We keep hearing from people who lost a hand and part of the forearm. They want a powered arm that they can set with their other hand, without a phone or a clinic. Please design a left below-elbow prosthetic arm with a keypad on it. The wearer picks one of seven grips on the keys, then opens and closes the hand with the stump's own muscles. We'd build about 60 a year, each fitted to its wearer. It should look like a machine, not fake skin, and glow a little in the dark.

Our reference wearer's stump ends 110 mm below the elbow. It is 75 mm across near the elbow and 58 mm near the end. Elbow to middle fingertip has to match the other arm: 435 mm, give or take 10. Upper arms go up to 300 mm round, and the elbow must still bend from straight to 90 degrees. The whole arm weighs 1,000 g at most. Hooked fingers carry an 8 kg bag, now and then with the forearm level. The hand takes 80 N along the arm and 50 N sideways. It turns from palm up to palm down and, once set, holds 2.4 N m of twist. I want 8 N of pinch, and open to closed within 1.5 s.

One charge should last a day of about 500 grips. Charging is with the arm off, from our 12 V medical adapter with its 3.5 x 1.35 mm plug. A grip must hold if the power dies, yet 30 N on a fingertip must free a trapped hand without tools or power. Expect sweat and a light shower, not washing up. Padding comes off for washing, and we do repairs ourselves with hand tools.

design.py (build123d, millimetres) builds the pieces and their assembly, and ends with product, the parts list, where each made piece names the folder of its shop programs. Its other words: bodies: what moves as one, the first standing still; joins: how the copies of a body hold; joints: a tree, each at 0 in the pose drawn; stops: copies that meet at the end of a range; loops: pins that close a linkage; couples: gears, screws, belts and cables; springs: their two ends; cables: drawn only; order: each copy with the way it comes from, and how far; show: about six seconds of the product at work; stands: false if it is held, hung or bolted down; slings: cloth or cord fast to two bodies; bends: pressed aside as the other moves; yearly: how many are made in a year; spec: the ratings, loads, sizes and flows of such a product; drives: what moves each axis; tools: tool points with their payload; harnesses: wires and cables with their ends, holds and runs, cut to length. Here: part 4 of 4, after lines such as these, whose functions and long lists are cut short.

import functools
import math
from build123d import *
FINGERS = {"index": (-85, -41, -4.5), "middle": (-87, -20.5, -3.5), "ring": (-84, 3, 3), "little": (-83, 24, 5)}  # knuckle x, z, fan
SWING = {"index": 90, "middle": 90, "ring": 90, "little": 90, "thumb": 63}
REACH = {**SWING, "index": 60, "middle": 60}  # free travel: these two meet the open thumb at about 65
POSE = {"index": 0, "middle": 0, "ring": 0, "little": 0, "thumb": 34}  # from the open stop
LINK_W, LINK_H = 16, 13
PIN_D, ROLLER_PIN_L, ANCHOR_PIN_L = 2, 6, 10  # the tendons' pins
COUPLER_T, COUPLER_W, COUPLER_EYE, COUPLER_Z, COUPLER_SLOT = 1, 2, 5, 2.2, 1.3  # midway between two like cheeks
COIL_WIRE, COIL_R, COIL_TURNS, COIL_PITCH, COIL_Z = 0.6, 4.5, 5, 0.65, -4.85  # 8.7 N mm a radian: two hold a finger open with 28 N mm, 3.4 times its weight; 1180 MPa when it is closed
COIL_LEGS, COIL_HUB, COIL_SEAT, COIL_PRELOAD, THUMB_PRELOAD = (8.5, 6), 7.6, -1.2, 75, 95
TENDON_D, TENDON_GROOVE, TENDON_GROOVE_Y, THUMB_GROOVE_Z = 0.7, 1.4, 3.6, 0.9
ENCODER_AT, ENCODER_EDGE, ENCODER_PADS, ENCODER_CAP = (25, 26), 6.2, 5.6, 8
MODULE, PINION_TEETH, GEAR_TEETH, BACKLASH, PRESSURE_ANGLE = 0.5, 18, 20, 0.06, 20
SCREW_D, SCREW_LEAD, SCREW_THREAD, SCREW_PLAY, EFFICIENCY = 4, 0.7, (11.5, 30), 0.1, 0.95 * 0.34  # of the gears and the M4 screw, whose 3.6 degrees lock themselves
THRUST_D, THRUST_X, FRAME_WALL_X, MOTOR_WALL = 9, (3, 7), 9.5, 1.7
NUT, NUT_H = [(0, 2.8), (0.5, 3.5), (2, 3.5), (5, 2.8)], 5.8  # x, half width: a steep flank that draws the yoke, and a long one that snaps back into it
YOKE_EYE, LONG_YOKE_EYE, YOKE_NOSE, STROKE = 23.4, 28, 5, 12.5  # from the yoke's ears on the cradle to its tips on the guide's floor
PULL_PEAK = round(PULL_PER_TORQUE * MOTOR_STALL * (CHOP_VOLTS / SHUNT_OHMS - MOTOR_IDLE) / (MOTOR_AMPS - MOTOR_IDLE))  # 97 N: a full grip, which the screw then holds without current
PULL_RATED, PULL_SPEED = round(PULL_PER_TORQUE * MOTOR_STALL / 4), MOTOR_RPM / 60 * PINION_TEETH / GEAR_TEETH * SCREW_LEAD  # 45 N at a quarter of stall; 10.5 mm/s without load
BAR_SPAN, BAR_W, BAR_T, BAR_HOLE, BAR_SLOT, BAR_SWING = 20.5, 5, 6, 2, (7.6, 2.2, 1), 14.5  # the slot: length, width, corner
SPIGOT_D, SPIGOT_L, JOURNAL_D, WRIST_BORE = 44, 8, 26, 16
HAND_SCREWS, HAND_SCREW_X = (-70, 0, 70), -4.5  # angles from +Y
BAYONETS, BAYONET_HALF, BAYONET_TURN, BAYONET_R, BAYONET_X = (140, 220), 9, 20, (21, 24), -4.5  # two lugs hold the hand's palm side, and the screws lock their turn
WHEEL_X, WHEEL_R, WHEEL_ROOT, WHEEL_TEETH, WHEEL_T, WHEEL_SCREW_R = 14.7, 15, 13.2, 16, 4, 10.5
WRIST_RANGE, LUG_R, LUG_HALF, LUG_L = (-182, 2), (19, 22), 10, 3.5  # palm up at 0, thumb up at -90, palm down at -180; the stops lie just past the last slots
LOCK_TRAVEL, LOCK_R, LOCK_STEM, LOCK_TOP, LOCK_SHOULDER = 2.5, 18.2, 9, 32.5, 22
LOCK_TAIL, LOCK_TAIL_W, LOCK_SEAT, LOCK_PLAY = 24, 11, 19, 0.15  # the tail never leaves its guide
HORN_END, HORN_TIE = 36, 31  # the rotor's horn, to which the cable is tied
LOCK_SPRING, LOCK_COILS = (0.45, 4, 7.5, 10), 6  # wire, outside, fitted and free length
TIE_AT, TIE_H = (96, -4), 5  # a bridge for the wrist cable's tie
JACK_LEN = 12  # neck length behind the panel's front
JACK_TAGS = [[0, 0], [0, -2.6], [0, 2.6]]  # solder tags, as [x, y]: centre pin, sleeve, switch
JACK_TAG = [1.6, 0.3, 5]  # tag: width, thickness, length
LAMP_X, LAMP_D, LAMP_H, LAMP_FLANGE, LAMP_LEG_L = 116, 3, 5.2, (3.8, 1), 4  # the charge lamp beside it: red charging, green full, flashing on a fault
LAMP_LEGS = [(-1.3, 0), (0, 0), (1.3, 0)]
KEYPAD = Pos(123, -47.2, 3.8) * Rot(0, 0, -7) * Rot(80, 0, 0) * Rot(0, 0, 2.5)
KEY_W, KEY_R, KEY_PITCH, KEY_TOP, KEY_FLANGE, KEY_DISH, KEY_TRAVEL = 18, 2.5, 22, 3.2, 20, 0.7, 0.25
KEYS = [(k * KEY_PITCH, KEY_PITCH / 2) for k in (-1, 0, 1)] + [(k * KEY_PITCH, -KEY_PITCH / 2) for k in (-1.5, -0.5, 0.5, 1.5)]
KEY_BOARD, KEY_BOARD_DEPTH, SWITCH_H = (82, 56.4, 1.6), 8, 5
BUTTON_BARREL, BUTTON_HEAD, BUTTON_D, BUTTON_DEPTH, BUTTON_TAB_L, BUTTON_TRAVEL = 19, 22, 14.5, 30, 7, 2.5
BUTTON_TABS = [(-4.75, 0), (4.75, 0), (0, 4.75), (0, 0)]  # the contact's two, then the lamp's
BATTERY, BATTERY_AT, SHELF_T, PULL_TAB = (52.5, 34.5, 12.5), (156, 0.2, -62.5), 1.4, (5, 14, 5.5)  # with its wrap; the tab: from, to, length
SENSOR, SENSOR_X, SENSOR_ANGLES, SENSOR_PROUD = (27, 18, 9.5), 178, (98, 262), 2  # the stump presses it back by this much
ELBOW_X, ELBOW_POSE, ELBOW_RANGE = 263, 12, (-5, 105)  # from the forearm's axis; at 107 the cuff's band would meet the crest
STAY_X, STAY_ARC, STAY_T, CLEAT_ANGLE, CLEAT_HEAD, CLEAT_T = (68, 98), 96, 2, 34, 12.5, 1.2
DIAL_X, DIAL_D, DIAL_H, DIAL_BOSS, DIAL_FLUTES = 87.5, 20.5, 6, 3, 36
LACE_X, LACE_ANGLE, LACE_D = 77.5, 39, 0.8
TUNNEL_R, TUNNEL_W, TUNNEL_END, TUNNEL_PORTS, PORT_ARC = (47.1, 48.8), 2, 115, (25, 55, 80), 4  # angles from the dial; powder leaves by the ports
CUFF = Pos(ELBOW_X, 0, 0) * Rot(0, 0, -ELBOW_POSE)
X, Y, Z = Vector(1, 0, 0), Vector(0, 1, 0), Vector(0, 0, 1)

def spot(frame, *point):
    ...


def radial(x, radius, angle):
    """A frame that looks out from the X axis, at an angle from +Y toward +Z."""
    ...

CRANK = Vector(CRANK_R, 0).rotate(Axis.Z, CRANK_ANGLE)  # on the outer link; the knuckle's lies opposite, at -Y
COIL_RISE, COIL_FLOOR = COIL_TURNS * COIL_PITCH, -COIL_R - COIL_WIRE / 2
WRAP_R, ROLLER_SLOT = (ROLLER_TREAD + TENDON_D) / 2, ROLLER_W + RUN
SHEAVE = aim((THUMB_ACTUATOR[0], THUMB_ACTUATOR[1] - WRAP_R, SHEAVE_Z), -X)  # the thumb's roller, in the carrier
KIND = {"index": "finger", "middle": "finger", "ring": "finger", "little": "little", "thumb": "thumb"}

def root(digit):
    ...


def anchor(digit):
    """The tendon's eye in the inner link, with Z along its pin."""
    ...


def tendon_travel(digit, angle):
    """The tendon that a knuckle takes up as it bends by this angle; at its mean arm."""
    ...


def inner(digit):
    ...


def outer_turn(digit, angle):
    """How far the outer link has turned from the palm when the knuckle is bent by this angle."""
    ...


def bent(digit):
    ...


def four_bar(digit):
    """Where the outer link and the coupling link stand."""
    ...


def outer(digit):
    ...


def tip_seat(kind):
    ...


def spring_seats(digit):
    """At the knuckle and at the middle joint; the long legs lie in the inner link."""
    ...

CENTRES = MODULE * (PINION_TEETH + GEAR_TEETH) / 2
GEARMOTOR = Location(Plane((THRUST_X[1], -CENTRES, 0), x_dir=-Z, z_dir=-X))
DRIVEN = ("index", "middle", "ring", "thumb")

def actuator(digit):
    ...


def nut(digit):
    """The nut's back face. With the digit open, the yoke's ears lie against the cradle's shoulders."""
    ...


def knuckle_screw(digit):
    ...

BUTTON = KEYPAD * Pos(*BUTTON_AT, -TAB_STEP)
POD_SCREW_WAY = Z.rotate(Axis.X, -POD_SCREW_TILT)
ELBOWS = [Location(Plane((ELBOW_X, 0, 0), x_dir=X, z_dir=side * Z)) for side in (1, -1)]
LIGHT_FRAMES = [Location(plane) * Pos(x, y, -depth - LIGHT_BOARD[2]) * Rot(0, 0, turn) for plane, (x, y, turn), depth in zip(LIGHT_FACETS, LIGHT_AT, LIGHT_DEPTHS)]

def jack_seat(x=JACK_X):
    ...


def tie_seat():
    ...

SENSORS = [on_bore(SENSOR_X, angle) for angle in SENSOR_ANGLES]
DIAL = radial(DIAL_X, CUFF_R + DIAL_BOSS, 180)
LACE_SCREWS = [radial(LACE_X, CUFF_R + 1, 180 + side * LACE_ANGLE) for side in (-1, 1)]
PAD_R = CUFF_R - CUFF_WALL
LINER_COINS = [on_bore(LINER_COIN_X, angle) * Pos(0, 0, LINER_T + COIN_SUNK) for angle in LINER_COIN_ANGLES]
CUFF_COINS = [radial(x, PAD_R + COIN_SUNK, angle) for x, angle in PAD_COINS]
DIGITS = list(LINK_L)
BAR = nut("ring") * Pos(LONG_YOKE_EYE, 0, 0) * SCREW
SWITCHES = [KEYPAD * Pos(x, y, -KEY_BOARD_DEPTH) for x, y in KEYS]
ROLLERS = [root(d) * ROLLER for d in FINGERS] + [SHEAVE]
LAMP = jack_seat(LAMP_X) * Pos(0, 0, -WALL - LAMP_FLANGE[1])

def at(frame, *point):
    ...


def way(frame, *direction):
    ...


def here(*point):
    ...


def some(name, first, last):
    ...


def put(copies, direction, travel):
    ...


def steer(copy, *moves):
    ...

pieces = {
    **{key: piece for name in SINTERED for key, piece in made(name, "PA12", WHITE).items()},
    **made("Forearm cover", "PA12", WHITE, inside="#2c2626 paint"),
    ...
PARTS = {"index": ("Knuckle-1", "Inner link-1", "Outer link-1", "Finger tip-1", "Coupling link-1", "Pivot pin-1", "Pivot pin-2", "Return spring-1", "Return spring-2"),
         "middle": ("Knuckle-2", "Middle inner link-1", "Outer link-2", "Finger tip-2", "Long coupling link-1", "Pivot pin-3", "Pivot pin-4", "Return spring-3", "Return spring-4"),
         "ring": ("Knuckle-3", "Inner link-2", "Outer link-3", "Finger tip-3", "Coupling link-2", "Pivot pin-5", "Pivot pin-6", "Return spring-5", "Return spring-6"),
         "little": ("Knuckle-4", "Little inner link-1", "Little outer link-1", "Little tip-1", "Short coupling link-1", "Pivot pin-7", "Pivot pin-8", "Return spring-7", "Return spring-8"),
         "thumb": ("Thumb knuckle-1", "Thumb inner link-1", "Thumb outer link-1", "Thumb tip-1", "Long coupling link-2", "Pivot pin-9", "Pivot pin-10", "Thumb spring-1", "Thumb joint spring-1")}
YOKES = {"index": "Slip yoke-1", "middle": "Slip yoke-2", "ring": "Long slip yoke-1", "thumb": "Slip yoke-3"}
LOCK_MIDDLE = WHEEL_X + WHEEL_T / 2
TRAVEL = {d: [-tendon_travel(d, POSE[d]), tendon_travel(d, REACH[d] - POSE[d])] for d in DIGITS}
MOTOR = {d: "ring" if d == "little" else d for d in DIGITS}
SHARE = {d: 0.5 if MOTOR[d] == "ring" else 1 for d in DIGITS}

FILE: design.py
bodies = {
    "forearm": ["Forearm shell-1"],
    "cuff": ["Cuff-1", "Cuff pad-1", "Pad cover-1", "Cuff strap-1", "Cuff tongue-1", "Lace stay-1", "Dial base-1", "Countersunk screw-1", *some("Hook and loop coin", 4, 7), *some("Lace screw", 1, 2), *some("Lace nut", 1, 2)],
    "dial": ["Dial knob-1"], "power button": ["Power button cap-1"], "wrist lock": ["Wrist lock-1"],
    **{f"key {n}": [f"Keycap-{n}", f"Key switch plunger-{n}"] for n in range(1, len(KEYS) + 1)},
    "hand": ["Palm-1", "Palm pad-1", "Back cover-1", "Actuator carrier-1", "Hand board-1", "Wrist rotor-1", "Lock wheel-1", *some("Tendon pin", 1, 5),
             *some("Actuator frame", 1, 4), *some("Gearmotor", 1, 4), *some("Motor screw", 1, 8), *some("Thrust bearing", 1, 4),
             *some("Long screw", 1, 7), *some("Small screw", 12, 18), *some("M2 insert", 7, 10), *some("Cover screw", 1, 4), *some("M3 insert", 9, 11), *some("Countersunk screw", 2, 4)],
    **{f"{d} {name}": copies for n, d in enumerate(DRIVEN, 1) for name, copies in (
        ("rod", [f"Lead nut-{n}", YOKES[d]]), ("screw", [f"Lead screw-{n}", f"Thrust bearing washer-{n}"]), ("pinion", [f"Gearmotor shaft-{n}", f"Pinion-{n}"]))},
    "balance bar": ["Balance bar-1", "Tendon pin-6"],
}
joints = [
    {"name": "elbow", "type": "hinge", "on": "forearm", "moves": "cuff", "at": at(CUFF), "axis": [0, 0, -1], "range": [angle - ELBOW_POSE for angle in ELBOW_RANGE],
     "holds_by": "hand"},  # the wearer's own elbow moves and holds it
    {"name": "dial", "type": "hinge", "on": "cuff", "moves": "dial", "at": at(CUFF * DIAL), "axis": way(CUFF * DIAL),
     "holds_by": ["Dial base-1", "Dial knob-1"]},
    {"name": "power button", "type": "slide", "on": "forearm", "moves": "power button", "at": at(BUTTON), "axis": way(BUTTON, 0, 0, -1), "range": [0, BUTTON_TRAVEL], "holds_by": ["Power button-1", "Power button cap-1"]},
    *[{"name": f"key {n}", "type": "slide", "on": "forearm", "moves": f"key {n}", "at": at(place, 0, 0, SWITCH_H), "axis": way(place, 0, 0, -1), "range": [0, KEY_TRAVEL],
       "holds_by": [f"Key switch-{n}", f"Key switch plunger-{n}"]} for n, place in enumerate(SWITCHES, 1)],  # the switch's dome holds it up and returns it
    {"name": "wrist lock", "type": "slide", "on": "forearm", "moves": "wrist lock", "at": here(LOCK_MIDDLE, LOCK_SHOULDER, 0), "axis": [0, -1, 0], "range": [0, LOCK_TRAVEL]},
    {"name": "wrist", "type": "hinge", "on": "forearm", "moves": "hand", "at": here(WHEEL_X / 2, 0, 0), "axis": [1, 0, 0], "range": list(WRIST_RANGE),
     "after": {"wrist lock": LOCK_TRAVEL}, "holds_by": ["Wrist lock-1", "Lock wheel-1"]},  # it locks every 22.5 degrees
    *[{"name": f"{d} actuator", "type": "slide", "on": "hand", "moves": f"{d} rod", "at": at(nut(d), NUT[2][0], 0, 0), "axis": way(nut(d), -1, 0, 0),
       "range": TRAVEL[d],  # index and middle finger grip against the thumb, just past their free travel when it is open; the motor's current ends the grip
       **({"after": {"thumb actuator": TRAVEL["thumb"][0]}} if d in ("index", "middle") else {})} for d in DRIVEN],
    *[{"name": f"{d} {name}", "type": "hinge", "on": "hand", "moves": f"{d} {name}", "at": at(actuator(d), THRUST_X[1] + 1, y, 0), "axis": way(actuator(d), 1, 0, 0)}
      for d in DRIVEN for name, y in (("screw", 0), ("pinion", -CENTRES))],
    {"name": "balance bar", "type": "hinge", "on": "ring rod", "moves": "balance bar", "at": at(BAR), "axis": [0, 1, 0], "range": [-BAR_SWING, BAR_SWING],
     "after": {"ring actuator": TRAVEL["ring"][1] / 2}, "holds_by": "load"},
]
stops = [
    *[{"joint": "elbow", "at": angle - ELBOW_POSE, "between": ["Cuff-1", "Forearm shell-1"]} for angle in ELBOW_RANGE],
    *[{"joint": "wrist", "at": angle, "between": ["Wrist rotor-1", "Wrist ring-1"]} for angle in WRIST_RANGE],
    *[{"joint": f"{d} actuator", "at": TRAVEL[d][1], "between": [YOKES[d], f"Actuator frame-{n}"]} for n, d in enumerate(DRIVEN, 1) if REACH[d] == SWING[d]],  # the thumb stops the other two first
    *[{"joint": "balance bar", "at": angle, "between": ["Balance bar-1", YOKES["ring"]]} for angle in (-BAR_SWING, BAR_SWING)],
    *[{"joint": "wrist lock", "at": travel, "between": ["Wrist lock-1", other]} for travel, other in ((0, "Lock wheel-1"), (LOCK_TRAVEL, "Wrist ring-1"))],
]
joins = [  # the lace and elbow screws also take medium threadlocker, which is not listed
    *[[insert, host, "press"] for inserts, host in ((some("M3 insert", 1, 4), "Forearm shell-1"), (some("M3 insert", 5, 8), "Wrist ring-1"), (some("M3 insert", 9, 11), "Wrist rotor-1"),
                                                    (some("M2 insert", 1, 4), "Key plate-1"), (some("M2 insert", 5, 6), "Pod-1"), (some("M2 insert", 7, 9), "Palm-1"),
                                                    (["M2 insert-10"], "Actuator carrier-1"), (some("Socket insert", 1, 3), "Forearm shell-1")) for insert in inserts],  # knurled, and melted in with a hot tip
    ["Wrist bush-1", "Wrist ring-1", "press"], ["Tendon pin-6", "Balance bar-1", "press"], ["Charge lamp-1", "Forearm shell-1", "glue"],
    # The gearbox bears no press, so each pinion slides on, level with its wheel: the flat carries the torque, and retaining compound (Loctite 648) keeps it in place
    *[join for n, d in enumerate(DRIVEN, 1) for join in ([f"Pinion-{n}", f"Gearmotor shaft-{n}", "glue"], [YOKES[d], f"Lead nut-{n}", "snap"])],
    *[[copy, "Keypad board-1", "solder"] for copy in some("Key switch", 1, len(KEYS))],
    *[[copy, "Limb socket-1", "snap"] for copy in some("Sensor frame", 1, 2)],
    *[[copy, f"Thumb {link} link-1", "glue"] for copy, link in zip(some("Thumb pad", 1, 3), ("inner", "outer", "outer"))],
    ["Power button light ring-1", "Power button-1", "press"],  # one unit as sold
    ["Palm pad-1", "Palm-1", "glue"], ["Wrist diffuser-1", "Forearm shell-1", "glue"], ["Narrow diffuser-1", "Forearm shell-1", "glue"], ["Battery foam-1", "Pod-1", "glue"],
    *[join for coin, (host, cloth) in zip(some("Hook and loop coin", 1, 7), [("Limb socket-1", "Liner-1")] * len(LINER_COINS) + [("Cuff-1", "Pad cover-1")] * len(CUFF_COINS))
      for join in ([coin, host, "glue"], [coin, cloth, "sew"])],  # the hook half is stuck on, the loop half sewn
    ["Cuff pad-1", "Pad cover-1", "glue"], ["Cuff strap-1", "Pad cover-1", "sew"], ["Cuff tongue-1", "Cuff pad-1", "sew"], ["Lace stay-1", "Cuff strap-1", "sew"],
]
springs = [{"copy": "Lock spring-1", "from": ["wrist lock", here(LOCK_MIDDLE, -LOCK_SEAT, 0)], "to": ["forearm", here(LOCK_MIDDLE, -LOCK_SEAT - LOCK_SPRING[2], 0)]}]
couples = [couple for n, d in enumerate(DRIVEN, 1) for couple in (
    {"follows": f"{d} screw", "drive": f"{d} actuator", "ratio": 360 / SCREW_LEAD, "between": [f"Lead screw-{n}", f"Lead nut-{n}"]},
    {"follows": f"{d} pinion", "drive": f"{d} screw", "ratio": -GEAR_TEETH / PINION_TEETH, "between": [f"Pinion-{n}", f"Lead screw-{n}"]})]
loops, cords, digit_steps = [], [], []

for n, d in enumerate(DIGITS):
    base, first, second, cap, tie, base_pin, middle_pin, base_spring, middle_spring = PARTS[d]
    base_crank, middle_crank = some("Crank pin", 2 * n + 1, 2 * n + 2)
    swing, axis = [-POSE[d], REACH[d] - POSE[d]], way(root(d))
    bodies["hand"] += [base, base_crank]
    eye_pin, roller_pin, wheel = f"Anchor pin-{n + 1}", f"Tendon pin-{n + 1}", f"Tendon roller-{n + 1}"
    pads = (some("Thumb pad", 1, 1), some("Thumb pad", 2, 3)) if d == "thumb" else ([], [])
    bodies |= {f"{d} inner": [first, base_pin, middle_pin, base_spring, middle_spring, eye_pin, *pads[0]], f"{d} outer": [second, cap, middle_crank, *pads[1]], f"{d} coupler": [tie], f"{d} roller": [wheel]}
    joints += [{"name": f"{d} knuckle", "type": "hinge", "on": "hand", "moves": f"{d} inner", "at": at(root(d)), "axis": axis, "range": swing},
               {"name": f"{d} middle joint", "type": "hinge", "on": f"{d} inner", "moves": f"{d} outer", "at": at(outer(d)), "axis": axis,
                "range": [outer_turn(d, a) - a - bent(d)[1] for a in (0, REACH[d])]},
               {"name": f"{d} crank", "type": "hinge", "on": "hand", "moves": f"{d} coupler", "at": at(root(d), CRANK.X, -CRANK.Y, COUPLER_Z), "axis": axis},
               {"name": f"{d} roller", "type": "hinge", "on": "hand", "moves": f"{d} roller", "at": at(ROLLERS[n]), "axis": way(ROLLERS[n]), "holds_by": "load"}]
    stops.append({"joint": f"{d} knuckle", "at": swing[0], "between": [first, base]})
    loops.append({"between": [f"{d} coupler", f"{d} outer"], "at": at(outer(d), CRANK.X, CRANK.Y, COUPLER_Z), "axis": axis})
    joins += [[base_pin, first, "press"], [middle_pin, first, "press"], [base_crank, base, "press"], [middle_crank, second, "press"], [cap, second, "snap"],
              [eye_pin, first, "press"], [roller_pin, "Actuator carrier-1" if d == "thumb" else base, "press"]]
    for copy, seat, wound, other in zip((base_spring, middle_spring), spring_seats(d), bent(d), ("hand", f"{d} outer")):
        springs.append({"copy": copy, "from": [f"{d} inner", at(seat, -COIL_LEGS[0], -COIL_R, 0)], "to": [other, at(seat * Rot(0, 0, wound), COIL_LEGS[1], -COIL_R, COIL_RISE)]})
    if MOTOR[d] == "ring":
        route = [["balance bar", at(BAR, BAR_SPAN / 2 * (1 if d == "little" else -1), 0, BAR_W / 2), [-1, 0, 0]]]
    else:
        route = [[f"{d} rod", at(nut(d), YOKE_EYE + BAR_HOLE / 2, 0, 0), way(nut(d), 1, 0, 0)]]
    eye = (inner(d) * anchor(d)).position
    leaves = SHEAVE.position - Z * WRAP_R if d == "thumb" else spot(ROLLERS[n], 0, -WRAP_R, 0)
    onward = (eye - leaves).normalized()
    if d == "thumb":
        route.append(["hand", here(*(SHEAVE.position + Y * WRAP_R)), [0, 0, -1]])
    # Pre-stretched polyethylene, 700 N, laid up endless on a jig and served like a bowstring: an eye at each end, and no knot or clamp.
    # One eye is hitched to the yoke or the bar, then the anchor pin is pressed through the other; the order does not list this
    cords.append({"d": TENDON_D, "finish": "grey braided cord",
                  "through": route + [["hand", here(*leaves), list(onward)], [f"{d} inner", here(*(eye - onward * PIN_D / 2)), list(onward)]]})
    couples.append({"follows": f"{d} knuckle", "drive": f"{MOTOR[d]} actuator", "ratio": 1 / tendon_travel(d, 1), "cable": True})  # a tendon only pulls, and the bar lets its two fingers differ
    back = way(root(d), 0, 0, -1)
    pulley = [] if d == "thumb" else [put(wheel, way(root(d), 0, 1, 0), 10), put(roller_pin, axis, 10)]
    digit_steps += [
        {"group": f"{d} knuckle", "steps": [{"put": [base]}, *pulley, put(base_spring, back, 10)]},
        {"group": f"{d} end", "steps": [{"put": [second]}, put(cap, way(outer(d) * tip_seat(KIND[d]), 1, 0, 0), 35), put(tie, way(outer(d), 0, 1, 0), 12),
                                        put(middle_crank, axis, 12), put(middle_spring, back, 12)]},
        {"group": d, "steps": [{"put": [first]}, steer(f"@{d} end", (way(four_bar(d)[1], 1, 0, 0), 15), (way(inner(d), 1, 0, 0), 30)), put(middle_pin, axis, 20),
                               put(f"@{d} knuckle", way(inner(d), -1, 0, 0), 20), put(base_pin, axis, 20), put(base_crank, axis, 16),
                               put(eye_pin, axis, 16), *[put(copies, way(link(d), 0, 1, 0), 4) for copies, link in zip(pads, (inner, outer)) if copies]]}]

drive_steps = []
for n, d in enumerate(DRIVEN, 1):
    front, rear = way(actuator(d), 1, 0, 0), way(actuator(d), -1, 0, 0)
    drive_steps.append({"group": f"{d} drive", "steps": [
        {"put": [f"Actuator frame-{n}"]}, put([f"Gearmotor-{n}", f"Gearmotor shaft-{n}"], front, 40), put(some("Motor screw", 2 * n - 1, 2 * n), rear, 10),
        put([f"Thrust bearing-{n}", f"Thrust bearing washer-{n}"], rear, 10), put(f"Lead screw-{n}", rear, 35), put(f"Pinion-{n}", rear, 10),
        put(f"Lead nut-{n}", front, 20), put(YOKES[d], front, 20), *[put("Balance bar-1", front, 10), put("Tendon pin-6", Y, 8)] * (d == "ring")]})

for side in (1, -1):  # the lace: from the dial through a tunnel, round the stay's cleat, and back through the other tunnel to its anchor screw
    tunnel, on_stay = TUNNEL_R[0] + LACE_D / 2, PAD_R + STAY_T + LACE_D / 2
    path = [(tunnel, 130), (tunnel, 105), (tunnel, 80), (on_stay, STAY_ARC / 2), (on_stay, CLEAT_ANGLE)]
    lace = [(DIAL_X, r, a, (0, 0, -side)) for r, a in [(tunnel, 171), (tunnel, 150), *path]] + [((DIAL_X + LACE_X) / 2, on_stay, CLEAT_ANGLE - 6, (-1, 0, 0))]
    lace += [(LACE_X, r, a, (0, 0, side)) for r, a in [*reversed(path), (tunnel, 176 - LACE_ANGLE)]]
    cords.append({"d": LACE_D, "finish": "black braided cord", "through": [["cuff", at(CUFF * radial(x, r, side * a)), way(CUFF * Rot(side * a, 0, 0), *along)] for x, r, a, along in lace]})

INWARD = way(KEYPAD, 0, 0, -1)
order = [
    *digit_steps,
    *drive_steps,
    {"group": "carrier", "steps": [{"put": ["Actuator carrier-1"]}, put("M2 insert-10", Y, 8), put("Tendon roller-5", Y, 10), put("Tendon pin-5", -X, 12)]},
    {"group": "hand", "steps": [
        {"put": ["Palm-1"]}, put(some("M2 insert", 7, 9), Y, 8), put("Palm pad-1", -Y, 30),
        *[step for n, d in enumerate(FINGERS, 4) for step in (put(f"@{d}", way(root(d), 1, 0, 0), 20), put(f"Long screw-{n}", way(knuckle_screw(d)), 22))],
        put("@thumb", way(root("thumb"), 1, 0, 0), 30), put("Small screw-18", way(knuckle_screw("thumb")), 25),
        put("@index drive", Y, 35), *[steer(f"@{d} drive", (Y, lift), (-X, 2.5), (Y, 25)) for d, lift in (("middle", 16), ("ring", 14))],
        put("@carrier", Y, 30), put(some("Small screw", 12, 15), Y, 25), put("@thumb drive", Y, 25), put("Hand board-1", Y, 20), put(some("Small screw", 16, 17), Y, 20)]},
    {"group": "rotor", "steps": [{"put": ["Wrist rotor-1"]}, *[put(f"M3 insert-{n}", way(radial(0, 0, a)), 8) for n, a in enumerate(HAND_SCREWS, 9)]]},
    {"group": "wrist", "steps": [{"put": ["Wrist ring-1"]}, put(some("M3 insert", 5, 8), X, 8), put("Wrist bush-1", X, 22), put("@rotor", -X, 20), put("Lock wheel-1", X, 10),
                                 put(some("Long screw", 1, 3), X, 16), put("Wrist lock-1", X, 10), put("Lock spring-1", X, 10)]},
    {"group": "keypad board", "steps": [{"put": ["Keypad board-1"]}, *[put([f"Key switch-{n}", f"Key switch plunger-{n}"], way(KEYPAD), 8) for n in range(1, len(KEYS) + 1)]]},
    {"group": "keypad", "steps": [{"put": ["Key plate-1"]}, put(some("M2 insert", 1, 4), way(KEYPAD), 8), put(some("Keycap", 1, len(KEYS)), INWARD, 20),
                                  put("@keypad board", INWARD, 15), put(some("Small screw", 1, 4), INWARD, 10)]},
    {"group": "pod", "steps": [{"put": ["Pod-1"]}, put(some("M2 insert", 5, 6), Y, 8), put("Battery foam-1", Y, 40), put("Power board-1", Z, 20), put(some("Small screw", 9, 11), Z, 20)]},
    {"group": "socket", "steps": [{"put": ["Limb socket-1"]}, *[put([f"Muscle sensor-{n}", f"Sensor frame-{n}"], way(seat), 12) for n, seat in enumerate(SENSORS, 1)],
                                  *[put(f"Hook and loop coin-{n}", way(seat, 0, 0, -1), 5) for n, seat in enumerate(LINER_COINS, 1)]]},
    {"group": "cuff", "steps": [
        {"put": ["Cuff-1"]}, put(["Dial base-1", "Dial knob-1"], way(CUFF * DIAL), 10), put("Countersunk screw-1", way(CUFF * DIAL, 0, 0, -1), 10),
        *[step for n, seat in enumerate(LACE_SCREWS, 1) for step in (put(f"Lace nut-{n}", way(CUFF * seat, 0, 0, -1), 6), put(f"Lace screw-{n}", way(CUFF * seat), 8))],
        *[put(f"Hook and loop coin-{n}", way(CUFF * seat, 0, 0, -1), 5) for n, seat in enumerate(CUFF_COINS, 4)],
        *[put(copy, way(CUFF, 1, 0, 0), 80) for copy in ("Pad cover-1", "Cuff pad-1", "Cuff tongue-1", "Cuff strap-1")], put("Lace stay-1", way(CUFF, 0, 1, 0), 20)]},  # these five are sewn up first
    {"put": ["Forearm shell-1"]}, put(some("M3 insert", 1, 4), Y, 8), put(some("Socket insert", 1, 3), X, 10),
    put("@wrist", -X, 10), put(some("Frame screw", 5, 8), X, 270),
    *[step for n, (name, place) in enumerate(zip(("Wrist diffuser-1", "Narrow diffuser-1"), LIGHT_FRAMES), 1) for step in (
        put(name, way(place, 0, 0, -1), 90), put(f"Light board-{n}", way(place, 0, 0, -1), 15), put(some("Small screw", 2 * n + 3, 2 * n + 4), way(place, 0, 0, -1), 10))],
    steer("@keypad", (INWARD, 4), (Y + Z / 5, 8), (Y / 4 - X + Z / 50, 21), (Y, 22), (1.5 * X + Y - Z, 9), (Y, 60)),  # round the socket's two eyes
    put(some("Keypad screw", 1, 4), way(KEYPAD), 15),
    put(["Charging socket-1", "Charging socket contacts-1"], way(jack_seat()), 20), put("Charging socket nut-1", way(jack_seat(), 0, 0, -1), 18), put("Charge lamp-1", way(LAMP, 0, 0, -1), 10),
    put("@pod", -Z, 40), put(some("Shell screw", 1, 4), POD_SCREW_WAY, 14),
    put("Power button nut-1", way(BUTTON, 0, -1, 0), 30), put(["Power button-1", "Power button light ring-1", "Power button cap-1"], way(BUTTON), 40),
    put("@socket", X, 140), put(some("Socket screw", 1, 3), X, 20),
    {**put("@hand", -X, 15), "turn": {"at": here(0, 0, 0), "axis": list(X), "angle": BAYONET_TURN}},
    *[put(f"Countersunk screw-{n}", way(radial(0, 0, a)), 12) for n, a in enumerate(HAND_SCREWS, 2)],
    put("Back cover-1", Y, 25), put(some("Cover screw", 1, 4), Y, 20),
    put("Battery-1", Y, 40), put("Pod lid-1", Y, 10), put(some("Lid screw", 1, 2), Y, 10),
    put("Forearm cover-1", Y, 30), put(some("Frame screw", 1, 4), Y, 25),
    *[put(f"Elbow washer-{n}", way(pivot), 8) for n, pivot in enumerate(ELBOWS, 1)], put("@cuff", way(CUFF, 1, 0, 0), 80),
    *[step for n, pivot in enumerate(ELBOWS, 1) for step in (put(f"Elbow sleeve-{n}", way(pivot, 0, 0, -1), 12), put(f"Cap washer-{n}", way(pivot), 8), put(f"Elbow screw-{n}", way(pivot), 12))],
    put("Liner-1", way(CUFF, 1, 0, 0), 170),
]

# Rails
#   7.4 V, 3.4 A peak: battery, 5 A fuse and main MOSFET on the power board. The lit button works the MOSFET, and so cuts the drives.
#   12 V, 0.3 A: from a medical adapter only (IEC 60601-1, two means of patient protection), with the arm taken off. Behind the socket come a 0.5 A fuse, a clamp
#     and a 10 V regulator for the charger, which holds the converter off meanwhile. The charge lamp hangs on that 10 V and on the charger's two status outputs.
#   6 V, 5 A: converter on the power board, and supply lead to the keypad board. Fused branches: wrist cable 5 A (3.6 A with four motors at their limit), lights 0.2 A, button lamp 0.2 A.
#   3.3 V, 0.25 A: a regulator on each of the keypad and hand boards, for controllers, muscle sensors and encoders. A switch on the hand board cuts the encoders' share between moves.
#   Each gearmotor, 0.5 A rated: one bridge, limited to 0.91 A, and two encoder inputs on the hand board, by its own six-way lead. The controller reads each shunt and the
#     bridges' fault line, and switches a motor off as soon as its grip is reached; the screw needs no brake. Each encoder is zeroed at low current with the digit open.

def socket(board, ref, **more):
    return {"board": board, "ref": ref, **more}


def lead(copy, frame, point, out, row, pitch):
    return {"on": copy, "by": "lead", "at": at(frame, *point), "out": way(frame, *out), "row": way(frame, *row), "pitch": pitch}


def tags(copy, frame, places, depth):
    pins = {str(pin): at(frame, x, y, -depth) for pin, (x, y) in enumerate(places, 1)}
    return {"on": copy, "by": "solder", "at": at(frame, 0, 0, -depth), "out": way(frame, 0, 0, -1), "pins": pins}


def harness(name, after, start, end, via, size, cores, holds=None, **run):
    """Pin to like pin. Cores: net, colour, amps."""
    return {"name": name, "after": after, "ends": {"a": start, "b": end}, "holds": holds or {},
            "runs": [{"via": ["a", *(here(*step) if isinstance(step, tuple) else step for step in via), "b"], **run}],
            "wires": [[net, f"a.{pin}", f"b.{pin}", f"{size} {colour}", amps] for pin, (net, colour, amps) in enumerate(cores, 1)]}


ACTUATOR_LEADS = {"index": [36], "middle": [22], "ring": [28, (-46, 9, 7), (-48, 14, 9), (-46, 14, 14)], "thumb": [20]}
SENSOR_LEADS = [[67, (148, -6, 32), (134, -16, 14)], [67, (150, -4, -30), (136, -14, -12)]]
LIGHT_LEADS = [[66, (76, -12, 7)], [76, (165, -25, 31), (145, -20, 24)]]
harnesses = [
    *[harness(f"{d.capitalize()} actuator lead", "Small screw-17", lead(f"Gearmotor-{n}", actuator(d) * GEARMOTOR, (0, ENCODER_PADS, -ENCODER_AT[d != "thumb"]), Z if d == "thumb" else -Z, -X, 1.5),
              socket("Hand board-1", f"J{n}", keyed="label"), ACTUATOR_LEADS[d], "AWG28 silicone",
              [(f"M{n}A", "red", 0.5), (f"M{n}B", "black", 0.5), ("+3V3", "blue", 0.005), (f"A{n}", "yellow", 0.001), (f"B{n}", "white", 0.001), ("GND", "green", 0.005)])
      for n, d in enumerate(DRIVEN, 1)],
    harness("Wrist cable", "Keypad screw-4", socket("Hand board-1", "J5"), socket("Keypad board-1", "J2"), [60, (4, 2, 0), "horn", 82, (62, 0, -10), "tie", 55, (116, -12, -30)], "AWG28 silicone",
            [*[("HAND6V", "red", 0.7)] * 4, *[(net, "white", 0.7 if net == "GND" else 0.001) for net in ("GND", "GND", "SDA", "GND", "SCL", "GND")]],
            {"horn": {"tie": "Wrist rotor-1", "at": here(HORN_TIE, 2 - WRIST_BORE / 2, 0), "along": [1, 0, 0]},
             "tie": {"tie": "Forearm shell-1", "at": at(tie_seat(), 0, 0, TIE_H + 1.9), "along": way(tie_seat(), 1, 0, 0)}}),
    harness("Supply lead", "Shell screw-4", socket("Power board-1", "J4"), socket("Keypad board-1", "J1"), [48], "AWG24 silicone",
            [*[("+6V", "red", 1.45)] * 2, *[("GND", "black", 1.45)] * 2, ("GAUGE", "white", 0.001)]),
    harness("Battery lead", "Battery-1", lead("Battery-1", Pos(BATTERY_AT), (-BATTERY[0] / 2, -4.5, 3.5), -X, Y, 1.8), socket("Power board-1", "BT1", by="Nano-Fit 3"), [38],
            "AWG22 silicone", [("CELL", "red", 2.6), ("GND", "black", 2.6), ("NTC", "yellow", 0.001)]),
    harness("Charging lead", "Shell screw-4", tags("Charging socket contacts-1", jack_seat(), JACK_TAGS[:2], JACK_LEN + JACK_TAG[2]), socket("Power board-1", "J2"), [76], "AWG24 silicone",
            [("DCIN", "red", 0.3), ("GND", "black", 0.3)], cover="twisted"),
    harness("Charge lamp lead", "Shell screw-4", tags("Charge lamp-1", LAMP, LAMP_LEGS, LAMP_LEG_L), socket("Power board-1", "J5"), [105], "AWG28 silicone",
            [("RED", "red", 0.005), ("VCHG", "white", 0.005), ("GREEN", "green", 0.005)], cover="twisted"),
    harness("Button lead", "Power button-1", tags("Power button-1", BUTTON, BUTTON_TABS, BUTTON_DEPTH + BUTTON_TAB_L), socket("Power board-1", "J3"), [32],
            "AWG28 silicone", [("ON", "white", 0.002), ("GND", "black", 0.002), ("LAMP", "red", 0.015), ("GND", "black", 0.015)]),
    *[harness(f"Sensor lead {n}", "Socket screw-3", lead(f"Muscle sensor-{n}", seat, (-SENSOR[0] / 2, 0, SENSOR[2] - SENSOR_PROUD - 1), -X, Y, 0.9), socket("Keypad board-1", f"J{2 + n}", keyed="colour"), via,
              "AWG30 silicone", [("+3V3", "red", 0.003), (f"RAW{n}", "white", 0.001), ("GND", "black", 0.003)], cover="twisted") for n, (seat, via) in enumerate(zip(SENSORS, SENSOR_LEADS), 1)],
    *[harness(f"Light lead {n}", "Keypad screw-4", socket(f"Light board-{n}", "J1", out=way(frame, 0, 0, -1)), socket("Keypad board-1", f"J{4 + n}"), via, "AWG28 silicone",
              [("+6V>LIGHT6V", "red", 0.03), ("LIGHT", "white", 0.03)], cover="twisted") for n, (frame, via) in enumerate(zip(LIGHT_FRAMES, LIGHT_LEADS), 1)],
]

PAYLOAD, HANDLE_X, KNUCKLE_TORQUE = 8, 17, 500  # kg, where its handle lies on the inner links, and N mm


def grip(*angles):
    """The actuators' travels for these angles of index, middle, ring and thumb knuckle."""
    return {f"{d} actuator": tendon_travel(d, angle - POSE[d]) for d, angle in zip(DRIVEN, angles)}


product = {
    "name": "Below-elbow prosthetic arm with keypad",
    "yearly": 60,
    "pieces": pieces, "bodies": bodies, "joins": joins, "joints": joints, "stops": stops, "loops": loops, "couples": couples, "springs": springs,
    "slings": [["Liner-1", "forearm", "cuff"]],  # it stretches, and the laced cuff only grips its upper end
    "bends": [["Pad cover-1", "Forearm shell-1"]],  # its free edge folds in the elbow's crease
    "drives": [{"joint": f"{d} actuator", "by": [f"Gearmotor-{n}", f"Gearmotor shaft-{n}"], "rated": PULL_RATED, "peak": PULL_PEAK, "speed": PULL_SPEED} for n, d in enumerate(DRIVEN, 1)],
    # In a full three-point pinch the thumb presses with 9 N. Half closed, index and middle finger give 8 N each, ring and little finger half of that. Together on a placed thumb, the first two are stopped at 5 N each.
    # A bag hangs in the hooked fingers on the lead screws at rest: 36 N in each tendon, so 72 N on the shared yoke, which slips at 180.
    "tools": [{"on": PARTS[d][1], "at": at(inner(d), HANDLE_X, LINK_H / 2, 0), "payload_kg": PAYLOAD / len(FINGERS)} for d in FINGERS],
    "cables": cords, "harnesses": harnesses,
    "order": order,
    "show": [
        {"move": {"dial": 90, "power button": BUTTON_TRAVEL}, "seconds": 0.4}, {"light": True, "seconds": 0.3},
        {"move": {"key 1": KEY_TRAVEL, **grip(0, 0, 0, 40)}, "seconds": 0.2}, {"move": grip(30, 30, 55, 40), "seconds": 0.8},  # the thumb is placed first, and the fingers close on it
        {"move": {"key 1": 0, "elbow": 45, **grip(30, 30, 85, 0)}, "seconds": 1},
        {"move": grip(60, 60, 85, 0), "seconds": 0.6},
        {"move": {"wrist lock": LOCK_TRAVEL}, "seconds": 0.2},
        {"move": {"wrist": -180, "elbow": -12, **grip(0, 0, 0, 0)}, "seconds": 1.3},
        {"move": {"wrist": 0, **grip(0, 0, 0, POSE["thumb"])}, "seconds": 1},
        {"move": {"wrist lock": 0, "elbow": 0}, "seconds": 0.5},
    ],
    "stands": False,  # it is worn
    "spec": {"grams": 1000,
             "size": [560, None, None], "volts": 7.4,
             "work": [{"drive": f"{MOTOR[d]} actuator", "by": "motor", "out": f"{d} knuckle", "travel": REACH[d], "newtons": KNUCKLE_TORQUE * SHARE[d], "rated": PULL_PEAK * SHARE[d]} for d in DIGITS],  # a grip is made at the current limit, and held without current
             "loads": [{"on": "Palm-1", "newtons": 80, "way": [-1, 0, 0]}, {"on": "Palm-1", "newtons": 50, "way": [0, 0, -1]}, {"joint": "wrist", "newton_metres": 2.4},
                       *[{"on": PARTS[d][1], "newtons": 10 * PAYLOAD / len(FINGERS), "way": way(inner(d), 0, -1, 0), "at": at(inner(d), HANDLE_X, LINK_H / 2, 0)} for d in FINGERS]]},
}
